We sell workshop equipment to garages and home mechanics, and want our own folding engine hoist on wheels, hand-pumped and hydraulic.
It lifts engines out of cars and is folded away between jobs.

1. Volume is 4,000 a year. It sells in the lower middle of the market, so cost matters a great deal.
2. Four reach settings, rated 2,000, 1,500, 1,000 and 500 kg from shortest to longest, with at least 500 mm between the first and the last.
3. At 2,000 kg the hook must work from 550 mm or lower up to at least 1,700 mm above the floor. At 500 kg it must reach at least 2,000 mm. Nothing may rise above 3,000 mm, for low ceilings.
4. The legs must roll under a car with 210 mm of clearance.
5. In use, no more than 1,950 mm long and 1,250 mm wide. Folded, no more than 1,100 x 900 mm on the floor and 1,800 mm high, standing by itself.
6. One person folds and unfolds the legs without tools. No loose legs to store.
7. Mass 105 kg or less, so that two people can load it into a van.
8. No more than 400 N at the hand at any rated load, and no more than 350 handle strokes from bottom to top.
9. It must refuse to lift more than 125% of the rating, at every setting and height.
10. It must not tip forward at any rated load on a level concrete floor.
11. The first frame must hold 1.5 times each rated load, with the boom level, without lasting bend.
12. The user must be able to lower the load gently and stop it at any height.
13. It works among oil, dirt and knocks, and stands unheated in winter.

# The design

## What the lift asks of the ram

A boom hinged on a post, with a ram under it, gives the hook its height from a short stroke. The price is a large ram force. The boom swings from 48° below level to 53° above. At 2,000 kg (19.6 kN):

| Boom | Hook lever | Ram lever | Ram force | Oil, 45 mm bore |
|---|---|---|---|---|
| Right down | 671 mm | 144 mm | 91 kN | 57 MPa |
| Level | 934 mm | 294 mm | 62 kN | 39 MPa |
| Right up | 517 mm | 212 mm | 48 kN | 30 MPa |

The other three ratings give smaller moments about the boom pivot. The low position sizes the ram. The closed length of 692 mm keeps the boom 21° off dead centre there.

## Choices that set the layout

| Choice | Alternative | Why it loses |
|---|---|---|
| Post leaning back 14° | Upright on the same foot | The pivot comes 288 mm forward. Legs lengthened to match make the hoist about 2,050 mm long. |
| Bore 45 mm | 40 mm | 91 kN needs 73 MPa, above the ram's 63 MPa rating. |
| | 50 mm | 368 strokes. |
| Plunger 12 mm | 10 mm | About 430 strokes. |
| | 14 mm | About 410 N at the hand. |
| Boom 70 x 70 x 4 with strut and strap | Plain 90 x 90 x 6.3 | 236 MPa at the ram, only just under yield at 1.5 times the load, and over 2 kg heavier. |
| Legs that swing up | Legs that pull out | Two loose pieces of over 17 kg. |

The lean also brings the post close to the ram's foot, so the foot lugs reach only 70 mm.

## Carrying the load into the floor

The braces run from high on the post to the rear of the base. With the boom level, and taking the post's foot as a hinge, the load's 12.7 kN·m over a 310 mm lever pulls 20.5 kN in each brace. A 36 x 8 flat has 156 mm² left beside its bolt hole: 131 MPa. The bends near its ends add bending to that; how much has to be worked out before release, and the flat made thicker if it needs it.

The post is 70 x 70 x 6 in S355. It works hardest just above the ram lugs with the boom right down: 5.9 kN·m / 28.2 cm³ plus 50 kN / 14.7 cm² gives about 240 MPa.

Each leg lies between two 10 mm seat plates. The rear bolt is its pivot and a 16 mm pin, 230 mm ahead, locks it. The front wheels carry about 1,010 kg between them, so each leg bends with 5.0 kN x 1,189 mm = 5.9 kN·m at the pin: 210 MPa. With the pin drawn, the leg swings up and the same pin holds it through two tabs.

A middle pair of wheels lets the folded hoist stand. They are 1 mm clear when unloaded and land under load. With the boom right up they take 2,000 x (1,634 − 639) / (1,634 − 462) = 1,700 kg between them, plus some of the hoist's weight. I buy them for 1,400 kg each and the other four for 900 kg.

## A light boom that still telescopes

At the ram the boom bends with 19.6 kN x 639 mm = 12.5 kN·m. The tube and the 60 x 8 bar beneath it would see about 480 MPa alone. A 40 x 6 strap over a 94 mm strut takes the pull; I estimate 210 MPa in it, to be tested.

The 60 x 60 x 6 extension slides with 2 mm of play. Its hardest case is 1,000 kg at the third hole: 9.8 kN x 438 mm / 19.6 cm³ = 219 MPa. Slots under both tubes let the chain hang plumb. The boom's slot is 54 mm wide, wider than the extension's flat underside, so the extension bears on the slot's square end beside the bar and not on two thin lips.

## Pumping, holding and lowering

The plunger pin sits 30 mm from the link's upper pin, and the hand about 650 mm from it. At 57 MPa the plunger needs 6.5 kN, so the hand gives 300 N before friction. A 21.2 mm stroke moves the rod 1.5 mm.

A ball valve, the release cone and the piston seal hold the load. The handle's notched end turns the release screw. A 1 mm orifice limits the return flow: about 0.3 m/s at the hook with the boom level and the screw wide open, but over 0.5 m/s at the bottom.

A spring-loaded poppet on a 1.5 mm hole opens at 110 N / 1.77 mm² = 62 MPa. It spills only the pump's oil, so a raised load stays up. It also ends the lift when the piston meets the cap.

## Materials and processes at 4,000 a year

| Pieces | Material | Process and what it asks |
|---|---|---|
| Legs, post, base tubes, boom, extension | S355 tube | Saw and drill in jigs; stock sections, plain mitres |
| Seat plates, foot plate, lugs | S355, 10 and 12 mm | Laser; holes wider than the plate is thick |
| Post head | S235, 10 mm | Laser and bend; 12 mm inside radius |
| Braces | S355, 8 mm | Laser and bend; holes away from the bends |
| Valve base | Ductile iron | Sand cast and machine; draft, straight bores from outer faces |
| Cylinder, top cap | C45 | Honed tube, turned; turned bar |
| Rod, plunger | C45, 42CrMo4 | Grind and hard chrome; cross holes first |
| Grips, filler plug | NBR | Mould; draft, small undercuts |

Base, post and boom are MIG welded in fixtures and powder coated. Bolts, the ram's small pins, balls, seals, casters, chain and hook are bought.

The tank port meets the suction bore about 47 mm from its mouth, where a burr is hard to reach and to see, so the base gets thermal deburring and a flush.

## Putting it together

1. Weld and coat base, post and boom.
2. Build the ram: valves, the release screw with its stop pin, and pump barrel, then cylinder with rod, shell and cap, then plunger, link and socket. Fill, bleed and set the overload valve.
3. Fit casters, then legs with their bolts, pins and clips.
4. Bolt on post and braces.
5. Fit the ram's foot, the boom, then the ram's top.
6. Add extension, chain, push bar and handle.

## Check against the brief

| Need | Verdict |
|---|---|
| 1 Cost | Not costed; to be done before release, with the missing devices below |
| 2 Reach | Met: 3 x 184 = 552 mm, for 500 |
| 3 Heights | Met: 460 to 1,890 mm at 2,000 kg, for 550 to 1,700; 2,330 mm at 500 kg, for 2,000; boom tip 2,690 mm, under 3,000 |
| 4 Clearance | Met: leg tops at 185 mm, under 210 |
| 5 Size | Met with wheels turned outward: 1,765 x 1,135 mm, or about 1,230 mm wide with the handle in the pump, within 1,950 x 1,250; folded, boom down and extension in, 920 x 810 x 1,635 mm, within 1,100 x 900 x 1,800. Standing folded to be tested |
| 6 Folding | Met: pin and clip; about 10 kg at the leg's tip |
| 7 Mass | **Missed: 134.8 kg.** I kept the walls for strength. Legs, post, base and extension must go to thinner tube in stronger steel. Half the wall sheds only 4.9 m x 5.4 kg/m + 0.85 m x 4.4 kg/m = 30 kg, so the 10 mm plates must be thinned too, all worked out to shed 29.8 kg plus what the overload device and the brakes add; it costs more and sags further |
| 8 Hand force, strokes | Met by calculation: 300 N against 400, which leaves 100 N for friction; 298 strokes against 350 |
| 9 Overload | **Missed** except with the boom low at the two shortest settings: at 2,000 kg 108% right down, 160% level, about five times the rating at full reach with the boom up. One pressure setting cannot follow the changing lever. The load at the chain must be sensed as well, against a limit set by the reach, and spill the pump's oil; the device has to be worked out and adds cost. This device, the thinner tube and plates and the casters' brakes are not drawn, and the hoist can't be sold without them |
| 10 Tipping | To be tested. Unloaded, the hook stays 5 mm behind the front wheels at their worst. At 500 kg I estimate that sag takes it 16 mm past: 8 kg·m against some 139 from the hoist's weight |
| 11 Proof load | To be tested. The extension reaches 329 MPa and the legs 315, against a yield of 355; the ram's foot bolt, an M24, reaches 950 x 785 / 1,357 = 550 against 900, where an M20 would reach 950; the ram's top bolt reaches 93 kN / 8 x 60 mm / 785 mm³ = 890 and the chain bolt 29.4 kN / 8 x 100 mm / 402 mm³ = 915, too much for class 10.9, so both are class 12.9, yield 1,080, with a zinc-flake coat; the boom's edge under the extension will pass yield locally and bed in; whether that leaves a lasting bend is open, and if so the bar must run further or the wall be thicker there |
| 12 Lowering | To be tested, above all near the bottom. The release cone passes as much as the orifice within a tenth of a turn, so a finer taper or a flow control has to be worked out first |
| 13 Environment | To be tested; steel is coated or plated outside, but for the link pin and the release screw's stop pin, which still need a rustproof coat, and the rod has a wiper |

Other trade-offs:
- The casters have no brakes, so the hoist is for level floors only. Garage floors often fall to a drain, so one pair must get brakes; which one has to be worked out, as the rear pair bears little under load.
- Taken out under load, the release screw could not stop the fall. A hardened 3 mm pin in the valve base runs in a groove of the screw's stem and holds it at two turns. The pin stands almost 5 mm proud, so that it can be drawn when the screw's seal is renewed.
- The ram's foot bolt is an M24. An M20 would bend at 91 kN / 8 x 64 mm / 785 mm³ = 930 MPa. That is above the 900 MPa yield of class 10.9, though within the 1.5 x yield that EN 1993 allows a pin. But that is for factored loads, and 1.5 x 930 = 1,395 MPa is over 1,350. The M24 bends at 930 x 785 / 1,357 = 540 MPa. The rod's eye has no room for one, so the top bolt stays an M20, at 91 kN / 8 x 60 mm / 785 mm³ = 870 MPa, and is class 12.9.

design.py (build123d, millimetres) builds the pieces and their assembly, and ends with product, the parts list, where each made piece names the folder of its shop programs. Its other words: bodies: what moves as one, the first standing still; joins: how the copies of a body hold; joints: a tree, each at 0 in the pose drawn; stops: copies that meet at the end of a range; loops: pins that close a linkage; springs: their two ends; order: each copy with the way it comes from, and how far; show: about six seconds of the product at work; bends: pressed aside as the other moves; in_place: wound, tied or threaded where it sits; carries: the load of its use; yearly: how many are made in a year; spec: the ratings, loads, sizes and flows of such a product. Part 1 of 2:

FILE: design.py
"""Folding engine hoist, 2,000 kg, with a hand-pumped 10-tonne ram."""
from math import acos, asin, atan2, cos, degrees, hypot, radians, sin, sqrt, tan

from build123d import *

# Sawn and laser-cut edges are drawn sharp, and are deburred before coating

SIDES = (-1, 1)  # near, far
TUBE, CORNER = 70, 1.5  # square tube to EN 10210; its outer corner radius in walls
WALL = 6
PIN_D, PIN_HOLE, M8_HOLE, M6_HOLE = 16, 16.5, 9, 6.6
PIVOT_D, PIVOT_HOLE = 20, 20.5  # the bolts of the boom and the ram's top, a size up for the ram's 91 kN with the boom right down
FOOT_PIN_D, FOOT_PIN_HOLE = 24, 24.5  # the bolt of the ram's foot, which spans more
PLATE_T, SEAT_T, LUG_T, PLATE_R = 10, 10, 12, 5
SLEEVE_D, SLEEVE_WALL, SLEEVE_SINK = 24, 3.5, 29  # the tightened bolts clamp through sleeves in the tubes

# Base and legs. Stations run forward along a leg, from the rear tube's face.
BASE_Z, SPLAY, STUB_Y = 150, 11, 192
REAR_L, REAR_WALL = 770, 2.5
STUB_BEVEL = 25  # the bevel clears the leg's tail, and its top edge stops the folded leg
BRACE_AT, PIVOT_AT, LOCK_AT, TIP_AT = 54, 210, 440, 1675  # the front wheels stay ahead of the hook at full reach
LEG_TAIL = 28
SEAT_GAP = TUBE + 2  # the seat plates are welded to the stub over a 1 mm root gap, so the leg swings free between them
SEAT_FROM, SEAT_TO, SEAT_DROP = 100, 467, 5
TAB_W, TAB_T, TAB_H, TAB_R, TAB_HOLE, STOW_UP = 36, 5, 154, 12, 20, 114
LEG_HOLES = (PIVOT_AT, PIVOT_AT + STOW_UP, LOCK_AT)  # the middle one meets the tabs when the leg is folded
SEAT_W = SEAT_GAP + 2 * SEAT_T
RING_AT, RING_HOLE = 7, 5
LOCK_PIN_L, CLIP_AT, CLIP_HOLE = 123, 115, 3.5  # long enough for the tabs

# Casters. The middle pair stands 1 mm clear, which the lock pins' play takes up; under load it lands and bears up to 900 kg a wheel.
CASTER_L, CASTER_W, CASTER_T, CASTER_IN, PAD_T = 88, 62, 4, 46, 12
MIDDLE_CASTER_AT = 435  # set forward, so that the folded hoist stands at 10 degrees with its boom down
CASTER_HOLES = [(x, y) for x in (-35, 35) for y in (-15, 15)]  # a spanner reaches their nuts through the tube's open end
LOCK_WASHER, LOCK_WASHER_T = (8.4, 15), 0.8  # under the middle casters' screws, which have no lock nuts; thin, so the heads clear the forks
WHEEL_D, SMALL_WHEEL_D, WHEEL_W, WHEEL_TOP, TRAIL, RACE_H = 89, 76, 30, 26, 20, 10

# Post. Stations run up its axis from the foot plate.
POST_X, POST_LEAN, POST_L = -410, 14, 1190
FOOT_L, FOOT_W, FOOT_BOLT_Y = 100, 190, 73
RAM_FOOT_AT, LUG_REACH, LUG_R, LUG_ANGLE, FOOT_LUG_GAP = 293, 70, 24, 41, 38
HEAD_L, HEAD_H, HEAD_GAP, HEAD_R, HEAD_PIVOT = 82, 94, 72, 12, 61
BRACE_TOP_AT, BRACE_W, BRACE_T, BRACE_END, BRACE_FLAT, BRACE_R = 1035, 36, 8, 30, 50, 24
PUSH_AT, PUSH_L, PUSH_D, PUSH_WALL = 1096, 424, 18, 2
PUSH_PLATE_L, PUSH_PLATE_W, PUSH_PLATE_T, PUSH_SCREW = 100, 40, 6, 36
GRIP_L, GRIP_D, GRIP_END, GRIP_BORE, GRIP_VENT = 118, 27, 4, 17.6, 6
HANDLE_D, HANDLE_WALL, HANDLE_L, HANDLE_Y, HANDLE_LEAN = 22, 4, 670, 46.5, 1.2
HANDLE_EDGE = 1  # the bore is countersunk at the hand's end
NOTCH_W, NOTCH_L = 6, 10  # takes the release screw's cross pin
HOLDER_D, HOLDER_WALL, HOLDER_L, HOLDER_AT = 34, 5, 25, 248

# Boom, measured from its pivot
BOOM_FRONT, BOOM_TAIL, BOOM_UP, HEEL_L = 900, 42, 69, 63
BOOM_WALL, HEEL_WALL = 4, 8  # the boom's tube is bought with its inside seam scarfed
DOUBLER_W, DOUBLER_T, DOUBLER_FRONT = 60, 8, 860  # a flat bar under the boom takes the ram's thrust
REACH_FIRST, REACH_STEP = 208, 184
RAM_ARM, RAM_DROP, TOP_LUG_L, TOP_LUG_END, TOP_LUG_GAP = 295, 46, 106, 22, 34
STRUT, STRUT_WALL, STRUT_H, STRUT_AT = 40, 3, 94, 288
VENT_D = 4
STRAP_T, STRAP_R, STRAP_FRONT, STRAP_REAR, STRAP_FOOT = 6, 24, 850, 32, 40
EXT, EXT_FRONT = 60, 770  # it slides in the boom with 2 mm of play
EXT_WALL = 6
EXT_TAIL = 80
CHAIN_IN, CHAIN_DROP = 44, 12
SLOT_W, EXT_SLOT, BOOM_SLOT = 36, 95, 36  # open slots underneath let the chain hang plumb at every height
BOOM_SLOT_W, BOOM_SLOT_R = 54, 10  # wider than the extension's flat underside, so that this bears at the doubler's welded end
LINKS, LINK_WIRE, LINK_PITCH, LINK_GAP, LINK_TWIST = 5, 8, 44, 17, 5

# Ram. Heights run up its axis from the foot bolt.
BASE_D, BASE_LOW, BASE_TOP, DRAFT = 90, 28, 70, 1.5
LOBE_X, LOBE_NEAR, LOBE_FAR, BOSS_W, BOSS_R, EYE_R, EYE_W = 78, 40, 17, 24, 66, 22, 36
SHELL_D, SHELL_WALL, SHELL_L, FILLER_AT, FILLER_D = 80, 2, 531, 417, 10
CAP_TOP, CAP_STEP_D, CAP_NOSE_D, ROD_D, ROD_END = 630, 70, 57, 32, 22
# Closed, the ram holds the boom 21 degrees off dead centre, with the hook at the floor at full reach.
# There 2,000 kg take 91 kN, or 570 bar; with the boom level, 62 kN and 390 bar.
BORE, CYLINDER_D, STROKE, CLOSED, FLOOR = 45, 57, 450, 692, 60
SHELL_SEAT, SPIGOT_D, SPIGOT_H, CYLINDER_M, FINE, CYLINDER_THREAD = 77, 76.8, 10, 56, 1.5, 18
PISTON_L, PISTON_HEAD, PISTON_BOSS_D, PISTON_LIP_D, PISTON_NECK_D, STUD_D, STUD_L, PISTON_SEAL_AT = 90, 34, 24, 39, 42, 16, 20, 8
RING_T, PLAY, PISTON_PLAY = 1.5, 0.06, 0.3  # copper rings, and running fits; a nylon ring behind the piston seal closes its gap
TOMMY_D, TOMMY_AT = 10, 62  # a bar through the piston's neck, behind its seal, and one through the rod's eye draw the two tight
KEY_HOLE_D, KEY_HOLE_R = 5, 24  # for a pin spanner
HOOK_HOLE_D, HOOK_HOLE_IN = 6, 40  # for a hook spanner, DIN 1810 B; they also vent the cylinder, beyond the seal's travel
# Seal grooves as root diameter and width, and the room that a back-up ring adds
SHELL_GROOVE, ROD_GROOVE, PISTON_GROOVE, STEM_GROOVE = (73.2, 3.4), (37.8, 4.5), (35, 8), (8.7, 2.7)
SHELL_SEAL_AT, ROD_SEAL_AT, BACKUP_T = 3.5, 28, 1.4
WIPER_GROOVE, WIPER_MOUTH, WIPER_AT = (40, 5), 37.5, 41  # an open housing to ISO 6195 A
FLOOR_GROOVE_D, FLOOR_GROOVE_W, FLOOR_GROOVE_H = 49, 2.5, 1.6  # for the O-ring under the cylinder's end
CAP_SHOULDER = FLOOR + PISTON_L + STROKE
CAP_LOW = CAP_SHOULDER - CYLINDER_THREAD
CYLINDER_L = CAP_SHOULDER - 1 - FLOOR
ROD_L = CLOSED + ROD_END - FLOOR - PISTON_L

# Pump
PUMP_X, BARREL_D, BARREL_H, PLUNGER_D = -60, 24, 42.5, 12
BARREL_THREAD, BARREL_STUD, BARREL_DEPTH, OIL_WAY, SPRING_POCKET = 16, 15, 39, 3, (4.5, 3)
BARREL_KEY, BARREL_KEY_AT = 3, 37  # a blind hole for a hook spanner
PLUNGER_L, PLUNGER_END, PLUNGER_SEAL_AT = 47, 8, 4
PLUNGER_EYE_D, PLUNGER_EYE_W, PLUNGER_EYE_EDGE = 20, 12, 3.5  # an eye with two flats takes the pin, between the socket's cheeks
PLUNGER_NECK_D, PLUNGER_NECK_L = 11, 2  # the grinding wheel runs out here
PUMP_PIN, PUMP_HOLE, LEVER, PUMP_TILT = 8, 8.1, 30, 9
PUMP_LINK_L, PUMP_LINK_W, PUMP_LINK_T, PUMP_LINK_HORN, LINK_FOOT = 70, 20, 12, 22, 60
CHEEK_T, CHEEK_GAP, CHEEK_R, CHEEK_HOLE = 4, 13, 9, 8.3
SOCKET_D, SOCKET_WALL, SOCKET_L, SOCKET_UP, SOCKET_BACK = 28, 2.5, 60, 25, 10
LINK_SLOT_END, LINK_SLOT_FLOOR, LINK_SLOT_R, LINK_PIN_L = 16, 48, 4.5, 32
LINK_PIN_HOLE, CROSS_PIN_HOLE = 7.96, 3.97  # reamed for a press fit

# Valves. Each step of a bore is a diameter and the station that it reaches; no drill goes in more than ten diameters.
# The crossings of the passages get thermal deburring after drilling, and the base is flushed, so that no burr reaches a seat.
# The seats are reamed, and a blow on a spare ball then coins them
VALVE_Z, SUCTION_Z, GALLERY_Y, OUTLET_X, SUCTION_WAY, RELEASE_WAY = 50, 35, 5, -9, 170, 225
GALLERY_FACE, OUTLET_FACE, RELIEF_FACE, RELIEF_BOSS, SPOT_D, POINT = 75.5, 40, 60, 62.5, 18, 118
SUCTION_BORE = [(7, -28.5)]  # from the front, under the pump, to the tank's port
INLET_BORE = [(14.5, 51.5), (8, 44.5), (4, SUCTION_Z)]  # upright, under the pump's barrel
GALLERY_BORE = [(9, 65), (7.5, -OUTLET_X)]  # from the front, past the pump, to the outlet valve
OUTLET_BORE = [(10.5, 13), (6.5, GALLERY_Y)]  # from the far side
RELIEF_BORE = [(10.5, 12), (9, 1), (7.5, OUTLET_X)]  # from the rear; it bleeds the gallery, so a raised load stays up
RELEASE_BORE = [(12, 50), (9, 22), (6, 12)]
# Threads in them: diameter, pitch, the station that they reach
SUCTION_TAP, BARREL_TAP, GALLERY_TAP, OUTLET_TAP = (8, 1, 7), (BARREL_THREAD, FINE, 54), (10, 1, 67), (12, 1.5, 27)
RELIEF_TAP, SEAT_TAP, RELEASE_TAP = (12, 1.5, 34.75), (10, 1, 2.5), (10, 1, 35.5)
PORT_D, SUCTION_PORT_D, TANK_PORT, OUTLET_PORT, RELEASE_LEAD = 4, 5, 32.3, 16, 14
ORIFICE_D, ORIFICE_AT = 1, 13  # with the release wide open, it lets 2,000 kg down at 0.3 m/s
INLET_BALL, OUTLET_BALL, SUCTION_PLUG_AT, SUCTION_PLUG_L, ADJUSTER_L = 6, 9, 16.5, 8, 10
PLUGS = {10: (14, 8), 12: (17, 12)}  # DIN 908 screw plugs by thread: collar and length
# Springs: outside diameter, wire, active coils, preload in mm. The balls lift at 0.1 and 0.2 bar, so the pump clears itself of air.
INLET_SPRING, OUTLET_SPRING, RELIEF_SPRING = (4, 0.3, 14, 1.2), (6.5, 0.5, 12, 2.5), (8, 1.5, 7, 4.2)
CONE, RELEASE_L, RELEASE_SEAL_AT, CROSS_PIN_D, CROSS_PIN_AT = 60, 65, 37, 4, 60
# A pin across the boss, in a groove of the release screw's stem, holds the screw at two turns. It stands proud, so that it can be drawn.
RELEASE_TURNS, STOP_PIN_D, STOP_PIN_L, STOP_PIN_HOLE, STOP_PIN_AT, STOP_PIN_DEPTH = 2, 3, 24, 2.97, 61.5, 8
RELIEF_SEAT_L, RELIEF_SEAT_KEY, RELIEF_SEAT_FLOOR, RELIEF_HOLE = 13, 5, 7.5, 1.5
POPPET_D, POPPET_SEAT, POPPET_L, RELIEF_FITTED = 9.5, 12, 21, 20


def tan_d(angle):
    return tan(radians(angle))


# Places of the frame and the boom
HOIST = Rot(Z=90)  # on the floor under the rear tube: its x runs to the rear, its y to the far side


def upright(place):
    """At that place, square to the hoist."""
    return Pos(place.position) * HOIST


def leg_frame(side):
    """On a leg's axis at the rear tube's face: x runs forward, y inward on the far side and outward on the near side."""
    return HOIST * Pos(-TUBE / 2, side * STUB_Y, BASE_Z) * Rot(Z=180 - side * SPLAY)


def outside(side, station, width):
    """On the outer face of a leg or its seat, with z pointing outward."""
    return leg_frame(side) * Pos(station, -side * width / 2) * Rot(X=90 * side)


def near_face(place, width):
    return place * Pos(Y=-width / 2) * Rot(X=90)


def behind(place, depth):
    return place * Pos(Z=-depth) * Rot(X=180)


CROSS_Z = BASE_Z - SEAT_DROP
CROSS_L = 2 * (STUB_Y - (POST_X + TUBE / 2) * tan_d(SPLAY) - SEAT_W / 2 / cos(radians(SPLAY)))
FOOT = HOIST * Pos(POST_X, 0, CROSS_Z + TUBE / 2)
POST = FOOT * Pos(Z=PLATE_T) * Rot(Y=POST_LEAN)
HEAD = upright(POST * Pos(Z=POST_L))
PIVOT = HEAD * Pos(Z=HEAD_PIVOT)
BOOM = PIVOT * Pos(Z=BOOM_UP)
EXTENSION = BOOM * Pos(X=-REACH_FIRST)
CHAIN = EXTENSION * Pos(CHAIN_IN - EXT_FRONT, 0, -CHAIN_DROP)
PUSH = POST * Pos(TUBE / 2, 0, PUSH_AT) * Rot(Y=90)
HANDLE = POST * Pos(0, -HANDLE_Y, HANDLE_D / 2 * tan_d(POST_LEAN)) * Rot(X=HANDLE_LEAN)
RAM_FOOT = upright(POST * Pos(-TUBE / 2 - LUG_REACH, 0, RAM_FOOT_AT))
RAM_TOP = BOOM * Pos(-RAM_ARM, 0, -TUBE / 2 - RAM_DROP)
RAM_SPAN = (RAM_FOOT.inverse() * RAM_TOP).position
RAM = RAM_FOOT * Rot(Y=degrees(atan2(RAM_SPAN.X, RAM_SPAN.Z)))
RAM_OUT = RAM_SPAN.length - CLOSED
PISTON = RAM * Pos(Z=FLOOR + RAM_OUT)

# Places of the pump, each but the plunger's and the barrel's with x along the handle and z along the pins
PUMP = RAM * Pos(X=PUMP_X) * Rot(90, 90, 0)
LINK_LEAN = degrees(asin(LEVER * (1 - cos(radians(PUMP_TILT))) / PUMP_LINK_L))
PUMP_LINK = PUMP * Pos(-LEVER, LINK_FOOT) * Rot(Z=-LINK_LEAN)
SOCKET = PUMP_LINK * Pos(Y=PUMP_LINK_L) * Rot(Z=LINK_LEAN + PUMP_TILT) * Pos(X=LEVER)
PLUNGER = Pos(SOCKET.position) * Rot(RAM.orientation) * Pos(Z=-PLUNGER_L)
BARREL = RAM * Pos(PUMP_X, 0, BASE_TOP + RING_T)


def level(way, x=0, y=0, z=VALVE_Z):
    """In the valve base, on a level bore that opens toward way, with z pointing outward."""
    return Pos(x, y, z) * Rot(Z=way) * Rot(Y=90)


SUCTION, INLET, GALLERY = level(SUCTION_WAY, PUMP_X, z=SUCTION_Z), Pos(X=PUMP_X), level(180, y=GALLERY_Y)
OUTLET, RELIEF, RELEASE = level(90, OUTLET_X), level(0, y=GALLERY_Y), level(RELEASE_WAY)


def seat(bore):
    """The station at which a bore's last step leaves the drill point of the one before."""
    (wide, reach), (narrow, _) = bore[-2:]
    return reach - (wide - narrow) / 2 / tan_d(POINT / 2)


def on_rim(ball, rim):
    """How far a ball's centre lies from a rim that it rests on."""
    return sqrt(ball**2 - rim**2) / 2


INLET_AT = seat(INLET_BORE) + on_rim(INLET_BALL, INLET_BORE[-1][0])
OUTLET_AT = seat(OUTLET_BORE) + on_rim(OUTLET_BALL, OUTLET_BORE[-1][0])
INLET_SEATS = (INLET_AT + on_rim(INLET_BALL, INLET_SPRING[0] - 2 * INLET_SPRING[1]), BASE_TOP + RING_T - BARREL_STUD + SPRING_POCKET[1])
OUTLET_SEATS = (OUTLET_AT + on_rim(OUTLET_BALL, OUTLET_SPRING[0] - 2 * OUTLET_SPRING[1]), OUTLET_FACE + RING_T - PLUGS[12][1])
RELEASE_AT = seat(RELEASE_BORE) - RELEASE_BORE[-1][0] / 2 / tan_d(CONE / 2)
RELEASE_STOP = RELEASE * Pos(-RELEASE_BORE[0][0] / 2, 0, STOP_PIN_AT) * Rot(X=-90)  # over the stem, with z pointing out of the boss's free side
RELIEF_SEAT_AT = seat(RELIEF_BORE) - 0.5
POPPET_AT = RELIEF_SEAT_AT + seat([(RELIEF_SEAT_KEY, RELIEF_SEAT_FLOOR), (RELIEF_HOLE, 0)]) - RELIEF_HOLE / 2 / tan_d(CONE / 2)
RELIEF_SEATS = (POPPET_AT + POPPET_SEAT, POPPET_AT + POPPET_SEAT + RELIEF_FITTED)


# Features that many pieces share
def square_tube(size, wall, start, end, plane=Plane.YZ):
    with BuildPart() as tube:
        with BuildSketch(plane.offset(start)):
            RectangleRounded(size, size, CORNER * wall)
            RectangleRounded(size - 2 * wall, size - 2 * wall, (CORNER - 1) * wall, mode=Mode.SUBTRACT)
        extrude(amount=end - start)
    return tube.part


def round_tube(d, wall, length):
    with BuildPart() as tube:
        with BuildSketch():
            Circle(d / 2)
            Circle(d / 2 - wall, mode=Mode.SUBTRACT)
        extrude(amount=length)
    return tube.part


def turned(profile):
    """A solid of revolution about z, from (diameter, z) corners."""
    with BuildPart() as body:
        with BuildSketch(Plane.XZ):
            Polygon(*[(d / 2, z) for d, z in profile], align=None)
        revolve(axis=Axis.Z)
    return body.part


def groove(d, root, z, width):
    return turned([(root, z), (d, z), (d, z + width), (root, z + width)])


def sleeve_seat():
    """The room for a sleeve across a tube, along z, countersunk at both ends for its welds."""
    end = [(SLEEVE_D, (TUBE + SLEEVE_D - SLEEVE_SINK) / 2), (SLEEVE_SINK, TUBE / 2), (0, TUBE / 2)]
    return turned([*end, *[(d, -z) for d, z in end[::-1]]])


def drilled(d, top, bottom):
    """The room that a drill leaves, with its point below bottom."""
    return turned([(0, top), (d, top), (d, bottom), (0, bottom - d / 2 / tan_d(POINT / 2))])


# Base and legs
def make_rear_tube():
    with BuildPart() as tube:
        add(square_tube(TUBE, REAR_WALL, -REAR_L / 2, REAR_L / 2))
        with Locations(*[(s * (REAR_L / 2 - CASTER_IN), 0, -TUBE / 2) for s in SIDES]), Locations(*CASTER_HOLES):
            Cylinder(M8_HOLE / 2, 4 * REAR_WALL, mode=Mode.SUBTRACT)
    return tube.part


STUB_L = PIVOT_AT - TUBE / 2 - TUBE / 2 * tan_d(STUB_BEVEL)


def make_stub(side):
    with BuildPart() as stub:
        add(square_tube(TUBE, WALL, -TUBE, PIVOT_AT))
        split(bisect_by=Plane((0, 0, 0), z_dir=(1, side * tan_d(SPLAY), 0)))
        split(bisect_by=Plane((STUB_L, 0, 0), z_dir=(-1, 0, tan_d(STUB_BEVEL))))
        with Locations(Pos(X=BRACE_AT) * Rot(X=90)):
            add(sleeve_seat(), mode=Mode.SUBTRACT)
    return stub.part


def make_cross_tube():
    with BuildPart() as tube:
        add(square_tube(TUBE, WALL, -CROSS_L, CROSS_L))
        for s in SIDES:
            split(bisect_by=Plane((s * CROSS_L / 2, 0, 0), z_dir=(-s, tan_d(SPLAY), 0)))
        with Locations((-FOOT_BOLT_Y, 0), (FOOT_BOLT_Y, 0)):
            add(sleeve_seat(), mode=Mode.SUBTRACT)
    return tube.part


def make_sleeve():
    return round_tube(SLEEVE_D, SLEEVE_WALL, TUBE)


def make_seat_plate():
    with BuildPart() as plate:
        with BuildSketch():
            with Locations(((SEAT_FROM + SEAT_TO) / 2, -SEAT_DROP)):
                RectangleRounded(SEAT_TO - SEAT_FROM, TUBE, PLATE_R)
            with Locations((PIVOT_AT, 0), (LOCK_AT, 0)):
                Circle(PIN_HOLE / 2, mode=Mode.SUBTRACT)
        extrude(amount=SEAT_T)
    return plate.part


def make_lock_tab():
    with BuildPart() as tab:
        with BuildSketch():
            with Locations((0, (TAB_H - TAB_W) / 2)):
                RectangleRounded(TAB_W, TAB_H, TAB_R)
            Circle(PIN_HOLE / 2, mode=Mode.SUBTRACT)
            with Locations((0, STOW_UP)):
                Circle(TAB_HOLE / 2, mode=Mode.SUBTRACT)
        extrude(amount=TAB_T)
    return tab.part

def make_caster_pad():
    with BuildPart() as pad:
        with BuildSketch():
            RectangleRounded(CASTER_L + 8, SEAT_GAP, PLATE_R)
        extrude(amount=PAD_T)
        with Locations(*CASTER_HOLES):
            Hole(8 / 2)  # tapped M8
    return pad.part


def make_leg():
    with BuildPart() as leg:
        add(square_tube(TUBE, WALL, PIVOT_AT - LEG_TAIL, TIP_AT))
        with Locations(*[Pos(X=x) * Rot(X=90) for x in LEG_HOLES]):
            Hole(PIN_HOLE / 2)
        with Locations((TIP_AT - CASTER_IN, 0, -TUBE / 2)), Locations(*CASTER_HOLES):
            Cylinder(M8_HOLE / 2, 4 * WALL, mode=Mode.SUBTRACT)
    return leg.part


LOCK_PIN = [(PIN_D, 0), (PIN_D, LOCK_PIN_L - 4), (PIN_D - 4, LOCK_PIN_L)]  # its nose draws the holes into line


def make_lock_pin():
    with BuildPart() as pin:
        add(turned([(0, 0), *LOCK_PIN, (0, LOCK_PIN_L)]))
        with Locations(Pos(Z=RING_AT) * Rot(Y=90)):
            Hole(RING_HOLE / 2)
        with Locations(Pos(Z=CLIP_AT) * Rot(X=90)):
            Hole(CLIP_HOLE / 2)
    return pin.part


# Post
def make_post():
    with BuildPart() as post:
        add(square_tube(TUBE, WALL, -TUBE, POST_L + TUBE, Plane.XY))
        split(bisect_by=Plane((0, 0, 0), z_dir=(-tan_d(POST_LEAN), 0, 1)))
        split(bisect_by=Plane((0, 0, POST_L), z_dir=(tan_d(POST_LEAN), 0, -1)))
        with Locations(Pos(Z=BRACE_TOP_AT) * Rot(X=90)):
            add(sleeve_seat(), mode=Mode.SUBTRACT)
        with Locations(*[Pos(TUBE / 2, 0, PUSH_AT + s * PUSH_SCREW) * Rot(Y=90) for s in SIDES]):
            Cylinder(6 / 2, 4 * WALL, mode=Mode.SUBTRACT)  # tapped M6
    return post.part

def make_foot_plate():
    with BuildPart() as plate:
        with BuildSketch():
            RectangleRounded(FOOT_L, FOOT_W, PLATE_R)
            with Locations((0, -FOOT_BOLT_Y), (0, FOOT_BOLT_Y)):
                Circle(PIN_HOLE / 2, mode=Mode.SUBTRACT)
        extrude(amount=PLATE_T)
    return plate.part


def make_foot_lug():
    apex = LUG_R / tan_d(LUG_ANGLE / 2)
    with BuildPart() as lug:
        with BuildSketch() as outline:
            Polygon((-apex, LUG_R), (LUG_REACH, LUG_R - (LUG_REACH + apex) * tan_d(LUG_ANGLE)), (LUG_REACH, LUG_R), align=None)
            fillet(outline.vertices().sort_by(Axis.X)[0], LUG_R)
            fillet(outline.vertices().group_by(Axis.X)[-1], 2)
            Circle(FOOT_PIN_HOLE / 2, mode=Mode.SUBTRACT)
        extrude(amount=LUG_T)
    return lug.part


def make_post_head():
    with BuildPart() as head:
        with BuildSketch(Plane.YZ):
            RectangleRounded(HEAD_GAP + 2 * PLATE_T, 2 * HEAD_H, HEAD_R + PLATE_T, align=(Align.CENTER, Align.MIN))
            with Locations((0, PLATE_T)):
                RectangleRounded(HEAD_GAP, 2 * HEAD_H, HEAD_R, align=(Align.CENTER, Align.MIN), mode=Mode.SUBTRACT)
        extrude(amount=HEAD_L / 2, both=True)
        split(bisect_by=Plane.XY.offset(HEAD_H), keep=Keep.BOTTOM)
        fillet(head.edges().filter_by(Axis.Y).group_by(Axis.Z)[-1], PLATE_R)
        with Locations(Pos(Z=HEAD_PIVOT) * Rot(X=90)):
            Hole(PIVOT_HOLE / 2)
    return head.part


def brace_top(side):
    return upright(POST * Pos(0, side * (TUBE + BRACE_T) / 2, BRACE_TOP_AT))


def brace_layout(side):
    """From the upper hole: the lower hole, the normals of the three flats, and the middle, half width and half
    thickness at each end and crease. The creases lie askew, which turns the foot to the splay of the stub."""
    foot = Plane(brace_top(side).inverse() * outside(side, BRACE_AT, -TUBE - BRACE_T))
    low, top_normal = foot.origin, Vector(0, side, 0)
    top_way, low_way = ((low - n * low.dot(n)).normalized() for n in (top_normal, foot.z_dir))
    creases = top_way * BRACE_FLAT, low - low_way * BRACE_FLAT
    way = (creases[1] - creases[0]).normalized()
    normal = way.cross(top_normal + foot.z_dir).cross(way).normalized()
    across = normal.cross(way)
    bends = [(p, n.cross(normal) / n.cross(normal).dot(across), (n + normal) / (1 + n.dot(normal))) for p, n in zip(creases, (top_normal, foot.z_dir))]
    stations = [(-top_way * BRACE_END, top_normal.cross(top_way), top_normal), *bends, (low + low_way * BRACE_END, foot.z_dir.cross(low_way), foot.z_dir)]
    return low, (top_normal, normal, foot.z_dir), [(p, w * BRACE_W / 2, t * BRACE_T / 2) for p, w, t in stations]


def make_brace(side):
    low, normals, stations = brace_layout(side)
    with BuildPart() as brace:
        loft([Face(Wire.make_polygon([p - w - t, p + w - t, p + w + t, p - w + t])) for p, w, t in stations], ruled=True)
        for (p, _, t), inner in zip(stations[1:3], (1, -1)):
            for face, radius in ((inner, BRACE_R), (-inner, BRACE_R + BRACE_T)):
                fillet(min(brace.edges(), key=lambda e: (e.center() - p - t * face).length), radius)
        with Locations(Plane((0, 0, 0), z_dir=normals[0]), Plane(low, z_dir=normals[2])):
            Cylinder(PIN_HOLE / 2, 2 * BRACE_T, mode=Mode.SUBTRACT)
    return brace.part


def make_push_plate():
    with BuildPart() as plate:
        with BuildSketch():
            RectangleRounded(PUSH_PLATE_L, PUSH_PLATE_W, PLATE_R)
            with Locations((-PUSH_SCREW, 0), (PUSH_SCREW, 0)):
                Circle(M6_HOLE / 2, mode=Mode.SUBTRACT)
        extrude(amount=PUSH_PLATE_T)
    return plate.part


def make_push_bar():
    return round_tube(PUSH_D, PUSH_WALL, PUSH_L)


def make_grip():
    r = GRIP_D / 2
    with BuildPart() as grip:
        with BuildSketch(Plane.XZ) as section:
            with BuildLine():
                Polyline((r - 1.5, 16), (r + 1, 12), (r + 1, 0), (0, 0), (0, GRIP_L), (r + 1, GRIP_L), (r + 1, GRIP_L - 12), (r - 1.5, GRIP_L - 16))
                ThreePointArc((r - 1.5, GRIP_L - 16), (r + 0.5, GRIP_L / 2), (r - 1.5, 16))
            make_face()
            fillet(section.vertices().group_by(Axis.X)[-1], 3)
        revolve(axis=Axis.Z)
        Cylinder(GRIP_BORE / 2, GRIP_L - GRIP_END, align=(Align.CENTER, Align.CENTER, Align.MIN), mode=Mode.SUBTRACT)
        Hole(GRIP_VENT / 2)
    return grip.part


def make_handle_holder():
    return round_tube(HOLDER_D, HOLDER_WALL, HOLDER_L)


def make_handle():
    with BuildPart() as handle:
        add(round_tube(HANDLE_D, HANDLE_WALL, HANDLE_L))
        chamfer(handle.edges().group_by(Axis.Z)[-1].sort_by(SortBy.RADIUS)[0], HANDLE_EDGE)
        with BuildSketch(Plane.XZ):
            SlotOverall(2 * NOTCH_L, NOTCH_W, rotation=90)
        extrude(amount=HANDLE_D, both=True, mode=Mode.SUBTRACT)
    return handle.part


# Boom
REACH_HOLES = [-REACH_FIRST - k * REACH_STEP for k in range(4)]
STRAP_PATH = [(-STRAP_FRONT, 0), (STRAP_FOOT - STRAP_FRONT, 0), (-STRUT_AT - STRUT / 2 - 3, STRUT_H),
              (-STRUT_AT + STRUT / 2 + 3, STRUT_H), (STRAP_REAR - STRAP_FOOT, 0), (STRAP_REAR, 0)]


def make_boom():
    with BuildPart() as boom:
        add(square_tube(TUBE, BOOM_WALL, -BOOM_FRONT, BOOM_TAIL))
        with Locations(*[Pos(X=x) * Rot(X=90) for x in REACH_HOLES]):
            Hole(PIN_HOLE / 2)
        with BuildSketch(Plane.XY.offset(-TUBE / 2)), Locations((-BOOM_FRONT, 0)):
            RectangleRounded(2 * BOOM_SLOT, BOOM_SLOT_W, BOOM_SLOT_R)
        extrude(amount=BOOM_WALL, mode=Mode.SUBTRACT)
    return boom.part


def make_boom_doubler():
    with BuildPart() as bar:
        with BuildSketch(Plane.YZ.offset(-DOUBLER_FRONT)):
            Rectangle(DOUBLER_W, DOUBLER_T)
        extrude(amount=DOUBLER_FRONT - TUBE / 2)
    return bar.part


HEEL_TOP = BOOM_UP - TUBE / 2


def make_boom_heel():
    with BuildPart() as heel:
        add(square_tube(TUBE, HEEL_WALL, HEEL_TOP - HEEL_L, HEEL_TOP, Plane.XY))
        with Locations(Rot(X=90)):
            Hole(PIVOT_HOLE / 2)
    return heel.part


def make_top_lug():
    half = [(16, -TOP_LUG_END), (TOP_LUG_L / 2, RAM_DROP / 2), (TOP_LUG_L / 2, RAM_DROP - DOUBLER_T)]
    with BuildPart() as lug:
        with BuildSketch() as outline:
            Polygon(*half, *[(-x, y) for x, y in half[::-1]], align=None)
            fillet(outline.vertices(), PLATE_R)
            Circle(PIVOT_HOLE / 2, mode=Mode.SUBTRACT)
        extrude(amount=LUG_T)
    return lug.part


def make_strut():
    with BuildPart() as strut:
        add(square_tube(STRUT, STRUT_WALL, 0, STRUT_H, Plane.XY))
        with Locations(Pos(STRUT / 2, 0, STRUT_H / 2) * Rot(Y=90)):
            Cylinder(VENT_D / 2, 4 * STRUT_WALL, mode=Mode.SUBTRACT)
    return strut.part


def make_strap():
    with BuildPart() as strap:
        with BuildLine(Plane.XZ):
            FilletPolyline(*STRAP_PATH, radius=STRAP_R)
        with BuildSketch(Plane.YZ.offset(-STRAP_FRONT)):
            Rectangle(STRUT, STRAP_T)
        sweep()
    return strap.part


def make_extension():
    with BuildPart() as arm:
        add(square_tube(EXT, EXT_WALL, -EXT_FRONT, EXT_TAIL))
        with Locations(Rot(X=90), Pos(CHAIN_IN - EXT_FRONT, 0, -CHAIN_DROP) * Rot(X=90)):
            Hole(PIN_HOLE / 2)
        with BuildSketch(Plane.XY.offset(-EXT / 2)), Locations((-EXT_FRONT, 0)):
            SlotOverall(2 * EXT_SLOT, SLOT_W)
        extrude(amount=EXT_WALL, mode=Mode.SUBTRACT)
    return arm.part


# Ram
SPIGOT_TOP = BASE_TOP + SPIGOT_H
# Each bore: its place, the station of its mouth, its steps and its threads
VALVES = [(SUCTION, LOBE_X + PUMP_X + 1, SUCTION_BORE, [SUCTION_TAP]), (INLET, BASE_TOP, INLET_BORE, [BARREL_TAP]),
          (GALLERY, LOBE_X, GALLERY_BORE, [GALLERY_TAP]), (OUTLET, BASE_D / 2, OUTLET_BORE, [OUTLET_TAP]),
          (RELIEF, RELIEF_BOSS, RELIEF_BORE, [RELIEF_TAP, SEAT_TAP]), (RELEASE, BOSS_R, RELEASE_BORE, [RELEASE_TAP])]
SPOT_FACES = [GALLERY * Pos(Z=GALLERY_FACE), OUTLET * Pos(Z=OUTLET_FACE), RELIEF * Pos(Z=RELIEF_FACE)]  # under the plugs' copper rings
# Upright ports down to the bores, from the tank and the cylinder: diameter, the point in the bore, top, how far above that point they end
PORTS = [(d, (bore * Pos(Z=station)).position, top, short) for d, bore, station, top, short in (
    (SUCTION_PORT_D, SUCTION, SUCTION_BORE[0][1], SPIGOT_TOP, 3), (PORT_D, RELIEF, sqrt(TANK_PORT**2 - GALLERY_Y**2), SPIGOT_TOP, 2),
    (PORT_D, RELEASE, TANK_PORT, SPIGOT_TOP, 2), (PORT_D, OUTLET, OUTLET_PORT, FLOOR, 2), (ORIFICE_D, RELEASE, ORIFICE_AT, FLOOR, 2.5))]
SPIGOT = [(SPIGOT_D, BASE_TOP), (SPIGOT_D, SPIGOT_TOP - 1.5), (SPIGOT_D - 1, SPIGOT_TOP)]


def base_casting(top):
    """The valve base as cast, parted at its underside: a round body, the pump's lobe, two valve bosses and the eye."""
    with BuildPart() as casting:
        with BuildSketch(Plane.XY.offset(BASE_LOW)) as plan:
            Circle(BASE_D / 2)
            with Locations((-LOBE_X, -LOBE_NEAR)):
                Rectangle(LOBE_X - BASE_D / 3, LOBE_NEAR + LOBE_FAR, align=Align.MIN)
            for place, reach in ((Pos(Y=GALLERY_Y), RELIEF_BOSS), (Rot(Z=RELEASE_WAY), BOSS_R)):
                with Locations(place):
                    Rectangle(reach, BOSS_W, align=(Align.MIN, Align.CENTER))
            fillet(plan.vertices().filter_by(lambda v: abs(v.Y) > 1), 4)
        extrude(amount=top - BASE_LOW, taper=DRAFT)
        with BuildSketch(Plane.XZ):
            Circle(EYE_R)
            Polygon((-EYE_R, 0), (EYE_R, 0), (EYE_R + 2, BASE_LOW), (-EYE_R - 2, BASE_LOW), align=None)
        eye = extrude(amount=EYE_W / 2, both=True, mode=Mode.PRIVATE)
        with BuildSketch(Plane.XY.offset(BASE_LOW)):
            Rectangle(BASE_D, EYE_W)
        add(eye & extrude(amount=-BASE_LOW - EYE_R - 1, taper=DRAFT, mode=Mode.PRIVATE))
        fillet(casting.edges().filter_by_position(Axis.Z, BASE_LOW - 0.01, BASE_LOW + 0.01).filter_by(lambda e: hypot(e.center().X, e.center().Y) < EYE_R + 4), 3)
    return casting.part


def make_valve_base():
    with BuildPart() as base:
        add(base_casting(BASE_TOP))
        add(turned([(0, BASE_TOP), *SPIGOT, (0, SPIGOT_TOP)]))
        add(groove(SHELL_D, SHELL_GROOVE[0], BASE_TOP + SHELL_SEAL_AT, SHELL_GROOVE[1]), mode=Mode.SUBTRACT)
        with Locations((0, 0, SPIGOT_TOP)):
            Hole(CYLINDER_M / 2, SPIGOT_TOP - FLOOR)  # M56x1.5
        add(groove(FLOOR_GROOVE_D + FLOOR_GROOVE_W, FLOOR_GROOVE_D - FLOOR_GROOVE_W, FLOOR, -FLOOR_GROOVE_H), mode=Mode.SUBTRACT)
        with Locations(Rot(X=90)):
            Hole(FOOT_PIN_HOLE / 2)
        with BuildSketch(Plane.XY.offset(LINK_SLOT_FLOOR)), Locations((PUMP_X, -LINK_SLOT_END)):
            RectangleRounded(CHEEK_GAP, LOBE_NEAR, LINK_SLOT_R, align=(Align.CENTER, Align.MAX))
        extrude(amount=BASE_TOP, mode=Mode.SUBTRACT)
        add(Pos(-LOBE_X, -LEVER, LINK_FOOT) * Rot(Y=-90) * drilled(LINK_PIN_HOLE, 0, -LINK_PIN_L - 2), mode=Mode.SUBTRACT)
        for place, mouth, bore, taps in VALVES:
            for d, reach in bore:
                add(place * drilled(d, mouth, reach), mode=Mode.SUBTRACT)
            for d, _, reach in taps:
                add(place * turned([(0, mouth), (d, mouth), (d, reach), (0, reach)]), mode=Mode.SUBTRACT)
        with Locations(*SPOT_FACES):
            Cylinder(SPOT_D / 2, SPOT_D, align=(Align.CENTER, Align.CENTER, Align.MIN), mode=Mode.SUBTRACT)
        add(RELEASE * turned([(0, BOSS_R), (RELEASE_LEAD + 1, BOSS_R), (0, BOSS_R - (RELEASE_LEAD + 1) / 2)]), mode=Mode.SUBTRACT)
        add(RELEASE_STOP * drilled(STOP_PIN_HOLE, BOSS_W, -STOP_PIN_DEPTH), mode=Mode.SUBTRACT)
        for d, point, top, short in PORTS:
            add(Pos(point) * drilled(d, top - point.Z, short), mode=Mode.SUBTRACT)
    return base.part


# Its end lands on the base's floor, over an O-ring, so it is only nipped up with threadlocker. The piston goes in from below.
CYLINDER_END = [(BORE, 3), (BORE + 1.5, 0), (CYLINDER_M - 2, 0), (CYLINDER_M - 2, 2.5), (CYLINDER_M, 3.5),
                (CYLINDER_M, CYLINDER_THREAD + 7), (CYLINDER_D, CYLINDER_THREAD + 7.5)]


def make_cylinder():
    with BuildPart() as cylinder:
        add(turned([*CYLINDER_END, *[(d, CYLINDER_L - z) for d, z in CYLINDER_END[::-1]]]))
        with Locations(Pos(Z=CYLINDER_L - HOOK_HOLE_IN) * Rot(X=90)):
            Hole(HOOK_HOLE_D / 2)
    return cylinder.part


SHELL_END = [(SHELL_SEAT + 1.6, 0), (SHELL_SEAT, 2.5), (SHELL_SEAT, 20), (SHELL_D - 2 * SHELL_WALL, 21)]


def make_shell():
    with BuildPart() as shell:
        add(turned([(SHELL_D, SHELL_L), (SHELL_D, 0), *SHELL_END, *[(d, SHELL_L - z) for d, z in SHELL_END[::-1]]]))
        with Locations(Pos(-SHELL_D / 2, 0, FILLER_AT) * Rot(Y=-90)):
            Hole(FILLER_D / 2, 4 * SHELL_WALL)
    return shell.part


def make_filler_plug():
    with BuildPart() as plug:
        add(turned([(0, -6), (FILLER_D - 1.5, -6), (FILLER_D + 1.2, -3.2), (FILLER_D + 0.6, -2.4), (FILLER_D + 0.6, 0), (16, 0), (15.6, 3), (0, 3)]))
        fillet(plug.edges().sort_by(Axis.Z)[-1], 1.5)
        with Locations((0, 0, 3)):
            Hole(5 / 2, 6)
    return plug.part


CAP_H, CAP_FLANGE = CAP_TOP - CAP_LOW, BASE_TOP + SHELL_L - CAP_LOW
CAP_SEAL_AT = CAP_FLANGE - SHELL_SEAL_AT - SHELL_GROOVE[1]
CAP_SKIRT = [(SPIGOT_D - 2, 0), (SPIGOT_D, 3), (SPIGOT_D, CAP_FLANGE), (SHELL_D, CAP_FLANGE)]
CAP_CROWN = [(SHELL_D, CAP_H - 22), (SHELL_D - 3, CAP_H - 19), (CAP_STEP_D, CAP_H - 17), (CAP_STEP_D, CAP_H - 10), (CAP_STEP_D - 4, CAP_H - 8),
             (CAP_NOSE_D, CAP_H - 8), (CAP_NOSE_D, CAP_H - 1), (CAP_NOSE_D - 2, CAP_H)]
CAP_BORE = [(WIPER_MOUTH, CAP_H), (WIPER_MOUTH, WIPER_AT), (ROD_D, WIPER_AT), (ROD_D, CYLINDER_THREAD), (CYLINDER_M, CYLINDER_THREAD), (CYLINDER_M, 0)]


def make_top_cap():
    with BuildPart() as cap:
        add(turned([*CAP_SKIRT, *CAP_CROWN, *CAP_BORE]))
        add(groove(SHELL_D, SHELL_GROOVE[0], CAP_SEAL_AT, SHELL_GROOVE[1]), mode=Mode.SUBTRACT)
        for z, (d, width) in ((ROD_SEAL_AT, ROD_GROOVE), (WIPER_AT, WIPER_GROOVE)):
            add(groove(d, ROD_D - 1, z, width), mode=Mode.SUBTRACT)
        with Locations((0, -KEY_HOLE_R, CAP_H), (0, KEY_HOLE_R, CAP_H)):
            Hole(KEY_HOLE_D / 2, KEY_HOLE_D)
    return cap.part


ROD = [(ROD_D - PLAY, 0), (ROD_D - PLAY, ROD_L - 2), (ROD_D - 0.95, ROD_L)]  # its tip leads the cap's seals on

def make_rod():
    with BuildPart() as rod:
        add(turned([(0, 0), *ROD, (0, ROD_L)]))
        with Locations(Rot(X=180)):
            Hole(STUD_D / 2, STUD_L + 4)  # M16
            Hole((STUD_D - 2) / 2, STUD_L + 10)
        with Locations(Pos(Z=ROD_L - ROD_END) * Rot(X=90)):
            Hole(PIVOT_HOLE / 2)
    return rod.part


# The boss bears the load when the ram is closed, and keeps the face off the ports; the seal and its back-up ring go on over the low lip behind it.
PISTON_FACE = [(PISTON_BOSS_D, 0), (PISTON_BOSS_D, 2), (PISTON_LIP_D - 2, 2), (PISTON_LIP_D, 3), (PISTON_LIP_D, PISTON_SEAL_AT + 4), (BORE - PISTON_PLAY, PISTON_SEAL_AT + 4)]
PISTON_BACK = [(BORE - PISTON_PLAY, PISTON_HEAD), (PISTON_NECK_D, PISTON_HEAD + 2), (PISTON_NECK_D, PISTON_L), (STUD_D, PISTON_L),
               (STUD_D, PISTON_L + STUD_L - 1.5), (STUD_D - 3, PISTON_L + STUD_L)]
STUD_RELIEF = (STUD_D - 3, PISTON_L, 4)


def make_piston():
    with BuildPart() as piston:
        add(turned([(0, 0), *PISTON_FACE, *PISTON_BACK, (0, PISTON_L + STUD_L)]))
        add(groove(BORE, PISTON_GROOVE[0], PISTON_SEAL_AT, PISTON_GROOVE[1] + BACKUP_T), mode=Mode.SUBTRACT)
        add(groove(STUD_D + 1, *STUD_RELIEF), mode=Mode.SUBTRACT)
        with Locations(Pos(Z=TOMMY_AT) * Rot(X=90)):
            Hole(TOMMY_D / 2)
    return piston.part


BARREL_FOOT = [(BARREL_THREAD - 2, -BARREL_STUD), (BARREL_THREAD, 1 - BARREL_STUD), (BARREL_THREAD, 0), (BARREL_D, 0)]
BARREL_BODY = [(BARREL_D, BARREL_H - 1), (BARREL_D - 2, BARREL_H)]
BARREL_RELIEF = (BARREL_THREAD - 2.2, -3, 3)
BARREL_MOUTH = [(PLUNGER_D + 1, BARREL_H), (PLUNGER_D, BARREL_H - 1.5)]


def make_pump_barrel():
    with BuildPart() as barrel:
        add(turned([(0, -BARREL_STUD), *BARREL_FOOT, *BARREL_BODY, *BARREL_MOUTH, (0, BARREL_H - 1.5)]))
        add(groove(BARREL_THREAD + 1, *BARREL_RELIEF), mode=Mode.SUBTRACT)
        add(drilled(PLUNGER_D, BARREL_H, BARREL_H - BARREL_DEPTH), mode=Mode.SUBTRACT)
        with Locations(Pos(Z=-BARREL_STUD) * Rot(X=180)):
            CounterBoreHole(OIL_WAY / 2, SPRING_POCKET[0] / 2, SPRING_POCKET[1])
        add(Pos(0, BARREL_D / 2, BARREL_KEY_AT) * Rot(X=-90) * drilled(BARREL_KEY, 0, -BARREL_KEY), mode=Mode.SUBTRACT)
    return barrel.part

PLUNGER_SHOULDER, PLUNGER_TOP = PLUNGER_L - PLUNGER_END, PLUNGER_L + PLUNGER_END
PLUNGER_SIDE = [(PLUNGER_D - 1, 0), (PLUNGER_D - PLAY, 1), (PLUNGER_D - PLAY, PLUNGER_SHOULDER)]
PLUNGER_EYE = [(PLUNGER_EYE_D - 2 * PLUNGER_EYE_EDGE, PLUNGER_SHOULDER), (PLUNGER_EYE_D, PLUNGER_SHOULDER + PLUNGER_EYE_EDGE),
               (PLUNGER_EYE_D, PLUNGER_TOP - PLUNGER_EYE_EDGE), (PLUNGER_EYE_D - 2 * PLUNGER_EYE_EDGE, PLUNGER_TOP)]
PLUNGER_RELIEF = (PLUNGER_NECK_D, PLUNGER_SHOULDER - PLUNGER_NECK_L, PLUNGER_NECK_L)


def make_plunger():
    with BuildPart() as plunger:
        add(turned([(0, 0), *PLUNGER_SIDE, *PLUNGER_EYE, (0, PLUNGER_TOP)]))
        add(groove(PLUNGER_D, *PLUNGER_RELIEF), mode=Mode.SUBTRACT)
        add(groove(PLUNGER_D, STEM_GROOVE[0], PLUNGER_SEAL_AT, STEM_GROOVE[1] + BACKUP_T), mode=Mode.SUBTRACT)
        with Locations(*[(s * (PLUNGER_EYE_W + PLUNGER_EYE_D) / 2, 0, PLUNGER_L) for s in SIDES]):
            Box(PLUNGER_EYE_D, PLUNGER_EYE_D, 2 * PLUNGER_END, mode=Mode.SUBTRACT)
        with Locations(Pos(Z=PLUNGER_L) * Rot(Y=90)):
            Hole(PUMP_HOLE / 2)
    return plunger.part


def make_pump_link():
    with BuildPart() as link:
        with BuildSketch() as outline:
            with Locations((0, -PUMP_LINK_W / 2)):
                Rectangle(PUMP_LINK_W, PUMP_LINK_W / 2 + PUMP_LINK_L + PUMP_LINK_HORN, align=(Align.CENTER, Align.MIN))  # the horn ends the upstroke
            fillet(outline.vertices().group_by(Axis.Y)[0], 6)
        extrude(amount=PUMP_LINK_T / 2, both=True)
        with Locations((0, 0), (0, PUMP_LINK_L)):
            Hole(PUMP_HOLE / 2)
    return link.part


def make_socket_cheek():
    saddle, top = SOCKET_UP - on_rim(SOCKET_D, CHEEK_GAP), SOCKET_UP + SOCKET_D / 2 - 2
    with BuildPart() as cheek:
        with BuildSketch():
            SlotCenterPoint((-LEVER / 2, 0), (0, 0), 2 * CHEEK_R)
            Polygon((0, -CHEEK_R / 2), (CHEEK_R, 0), (LEVER - 4, saddle - 4), (LEVER - 4, saddle), (-SOCKET_BACK, saddle), (-SOCKET_BACK, top),
                    (-SOCKET_BACK - 8, top), (-LEVER - CHEEK_R, 0), align=None)
            with Locations((0, 0), (-LEVER, 0)):
                Circle(CHEEK_HOLE / 2, mode=Mode.SUBTRACT)
        extrude(amount=CHEEK_T / 2, both=True)
    return cheek.part


def make_socket_tube():
    return round_tube(SOCKET_D, SOCKET_WALL, SOCKET_L)


def cone(tip, d):
    """A valve cone from its blunt tip out to d, with z from its apex."""
    return [(size, size / 2 / tan_d(CONE / 2)) for size in (tip, d)]


STEM_D, RELEASE_THREAD = RELEASE_BORE[0][0] - 0.1, (22, 33)
RELEASE_RELIEF = (RELEASE_TAP[0] - 1.6, RELEASE_THREAD[1], 2)
RELEASE_TRAVEL = RELEASE_TURNS * RELEASE_TAP[1]
STOP_GROOVE = (8.5, STOP_PIN_AT - STOP_PIN_D / 2 - RELEASE_AT - RELEASE_TRAVEL, STOP_PIN_D + RELEASE_TRAVEL + 1)  # 1 mm spare, as the cone beds in
RELEASE_SIDE = [*cone(4, 7), (7, RELEASE_THREAD[0] - 1), (RELEASE_TAP[0], RELEASE_THREAD[0]), (RELEASE_TAP[0], RELEASE_THREAD[1] + 2),
                (STEM_D, RELEASE_THREAD[1] + 3), (STEM_D, RELEASE_L - 1), (STEM_D - 2, RELEASE_L)]


def make_release_screw():
    with BuildPart() as screw:
        add(turned([(0, RELEASE_SIDE[0][1]), *RELEASE_SIDE, (0, RELEASE_L)]))
        add(groove(STEM_D, *RELEASE_RELIEF), mode=Mode.SUBTRACT)
        add(groove(STEM_D + 1, STEM_GROOVE[0], RELEASE_SEAL_AT, STEM_GROOVE[1]), mode=Mode.SUBTRACT)
        add(groove(STEM_D + 1, *STOP_GROOVE), mode=Mode.SUBTRACT)
        with Locations(Pos(Z=CROSS_PIN_AT) * Rot(X=90)):
            Hole(CROSS_PIN_HOLE / 2)
    return screw.part


# The overload valve's seat is screwed in, until its nose bites on the gallery's rim.
RELIEF_SEAT_SIDE = [(RELIEF_BORE[-1][0] - 1, 0), (RELIEF_BORE[-1][0] + 1, 1), (RELIEF_BORE[-1][0] + 1, 3.25), (SEAT_TAP[0], 4), (SEAT_TAP[0], RELIEF_SEAT_L)]
RELIEF_SOCKET = RELIEF_SEAT_FLOOR + 1


def make_relief_seat():
    with BuildPart() as insert:
        add(turned([(0, 0), *RELIEF_SEAT_SIDE, (0, RELIEF_SEAT_L)]))
        add(drilled(RELIEF_SEAT_KEY, RELIEF_SEAT_L, RELIEF_SEAT_FLOOR), mode=Mode.SUBTRACT)
        Hole(RELIEF_HOLE / 2)
        with BuildSketch(Plane.XY.offset(RELIEF_SOCKET)):
            RegularPolygon(RELIEF_SEAT_KEY / 2, 6, major_radius=False)
        extrude(amount=RELIEF_SEAT_L, mode=Mode.SUBTRACT)
    return insert.part


POPPET_NOSE = [*cone(1, 3), (3, POPPET_SEAT - 2), (POPPET_D, POPPET_SEAT - 2)]
POPPET_STEM = [(POPPET_D, POPPET_SEAT), (4.5, POPPET_SEAT), (4.5, POPPET_L - 0.5), (3.5, POPPET_L)]


def make_poppet():
    return turned([(0, POPPET_NOSE[0][1]), *POPPET_NOSE, *POPPET_STEM, (0, POPPET_L)])


def make_spring(spring, seats):
    return round_tube(spring[0], spring[1], seats[1] - seats[0])


# Bought parts. By thread: across flats and height, and a lock nut's height
HEADS, NUTS = {6: (10, 4), 8: (13, 5.3), 16: (24, 10), 20: (32, 13), 24: (41, 15)}, {8: (13, 6.8, 9.2), 16: (24, 14.8, 19.6), 20: (30, 18, 24), 24: (36, 21.5, 27)}
WASHER, WASHER_T, THICK_WASHERS, THICK_T = (17, 30), 3, {16: (17.5, 30), 20: (22, 37), 24: (26, 44)}, 8


def hexagon(flats, height):
    with BuildPart() as head:
        with BuildSketch():
            RegularPolygon(flats / 2, 6, major_radius=False)
        extrude(amount=height)
        add(turned([(0, 0), (flats, 0), (flats * 1.2, flats / 15), (flats * 1.2, height - flats / 15), (flats, height), (0, height)]), mode=Mode.INTERSECT)
    return head.part


def make_bolt(d, length):
    with BuildPart() as bolt:
        add(hexagon(*HEADS[d]))
        add(turned([(0, 0), (d, 0), (d, 0.6 - length), (d - 1.2, -length), (0, -length)]))
    return bolt.part


def make_nut(d, locking=False):
    flats, height, lock_height = NUTS[d]
    with BuildPart() as nut:
        add(hexagon(flats, height))
        if locking:
            add(turned([(0, height), (flats * 0.94, height), (flats * 0.8, lock_height), (0, lock_height)]))
        Hole(d / 2)
    return nut.part


def make_ring(bore, outer, thickness):
    return round_tube(outer, (outer - bore) / 2, thickness)


def make_scarfed_ring(bore, outer, thickness):
    with BuildPart() as ring:
        add(make_ring(bore, outer, thickness))
        with Locations(Pos(outer / 2, 0, thickness / 2) * Rot(X=22)):
            Box(outer, outer / 2, 0.2, mode=Mode.SUBTRACT)
    return ring.part


def make_o_ring(bore, cord):
    with BuildPart() as ring:
        Torus((bore + cord) / 2, cord / 2)
    return ring.part


def make_ball(d):
    with BuildPart() as ball:
        Sphere(d / 2)
    return ball.part


def make_dowel(d, length):
    return turned([(0, 0), (0.8 * d, 0), (d, d / 10), (d, length - d / 10), (0.8 * d, length), (0, length)])


def make_set_screw(d, length):
    with BuildPart() as screw:
        add(turned([(0, 0), (d, 0), (d, 0.6 - length), (d - 1.2, -length), (0, -length)]))
        with BuildSketch():
            RegularPolygon(d / 4, 6, major_radius=False)
        extrude(amount=-0.4 * length, mode=Mode.SUBTRACT)
    return screw.part


def make_screw_plug(d):
    collar, length = PLUGS[d]
    with BuildPart() as plug:
        add(turned([(0, 3), (collar - 1, 3), (collar, 2.5), (collar, 0), (d, 0), (d, 0.6 - length), (d - 1.2, -length), (0, -length)]))
        with BuildSketch(Plane.XY.offset(3)):
            RegularPolygon(d / 4, 6, major_radius=False)
        extrude(amount=-d / 2, mode=Mode.SUBTRACT)
    return plug.part


SOCKET_W = CHEEK_GAP + 2 * CHEEK_T
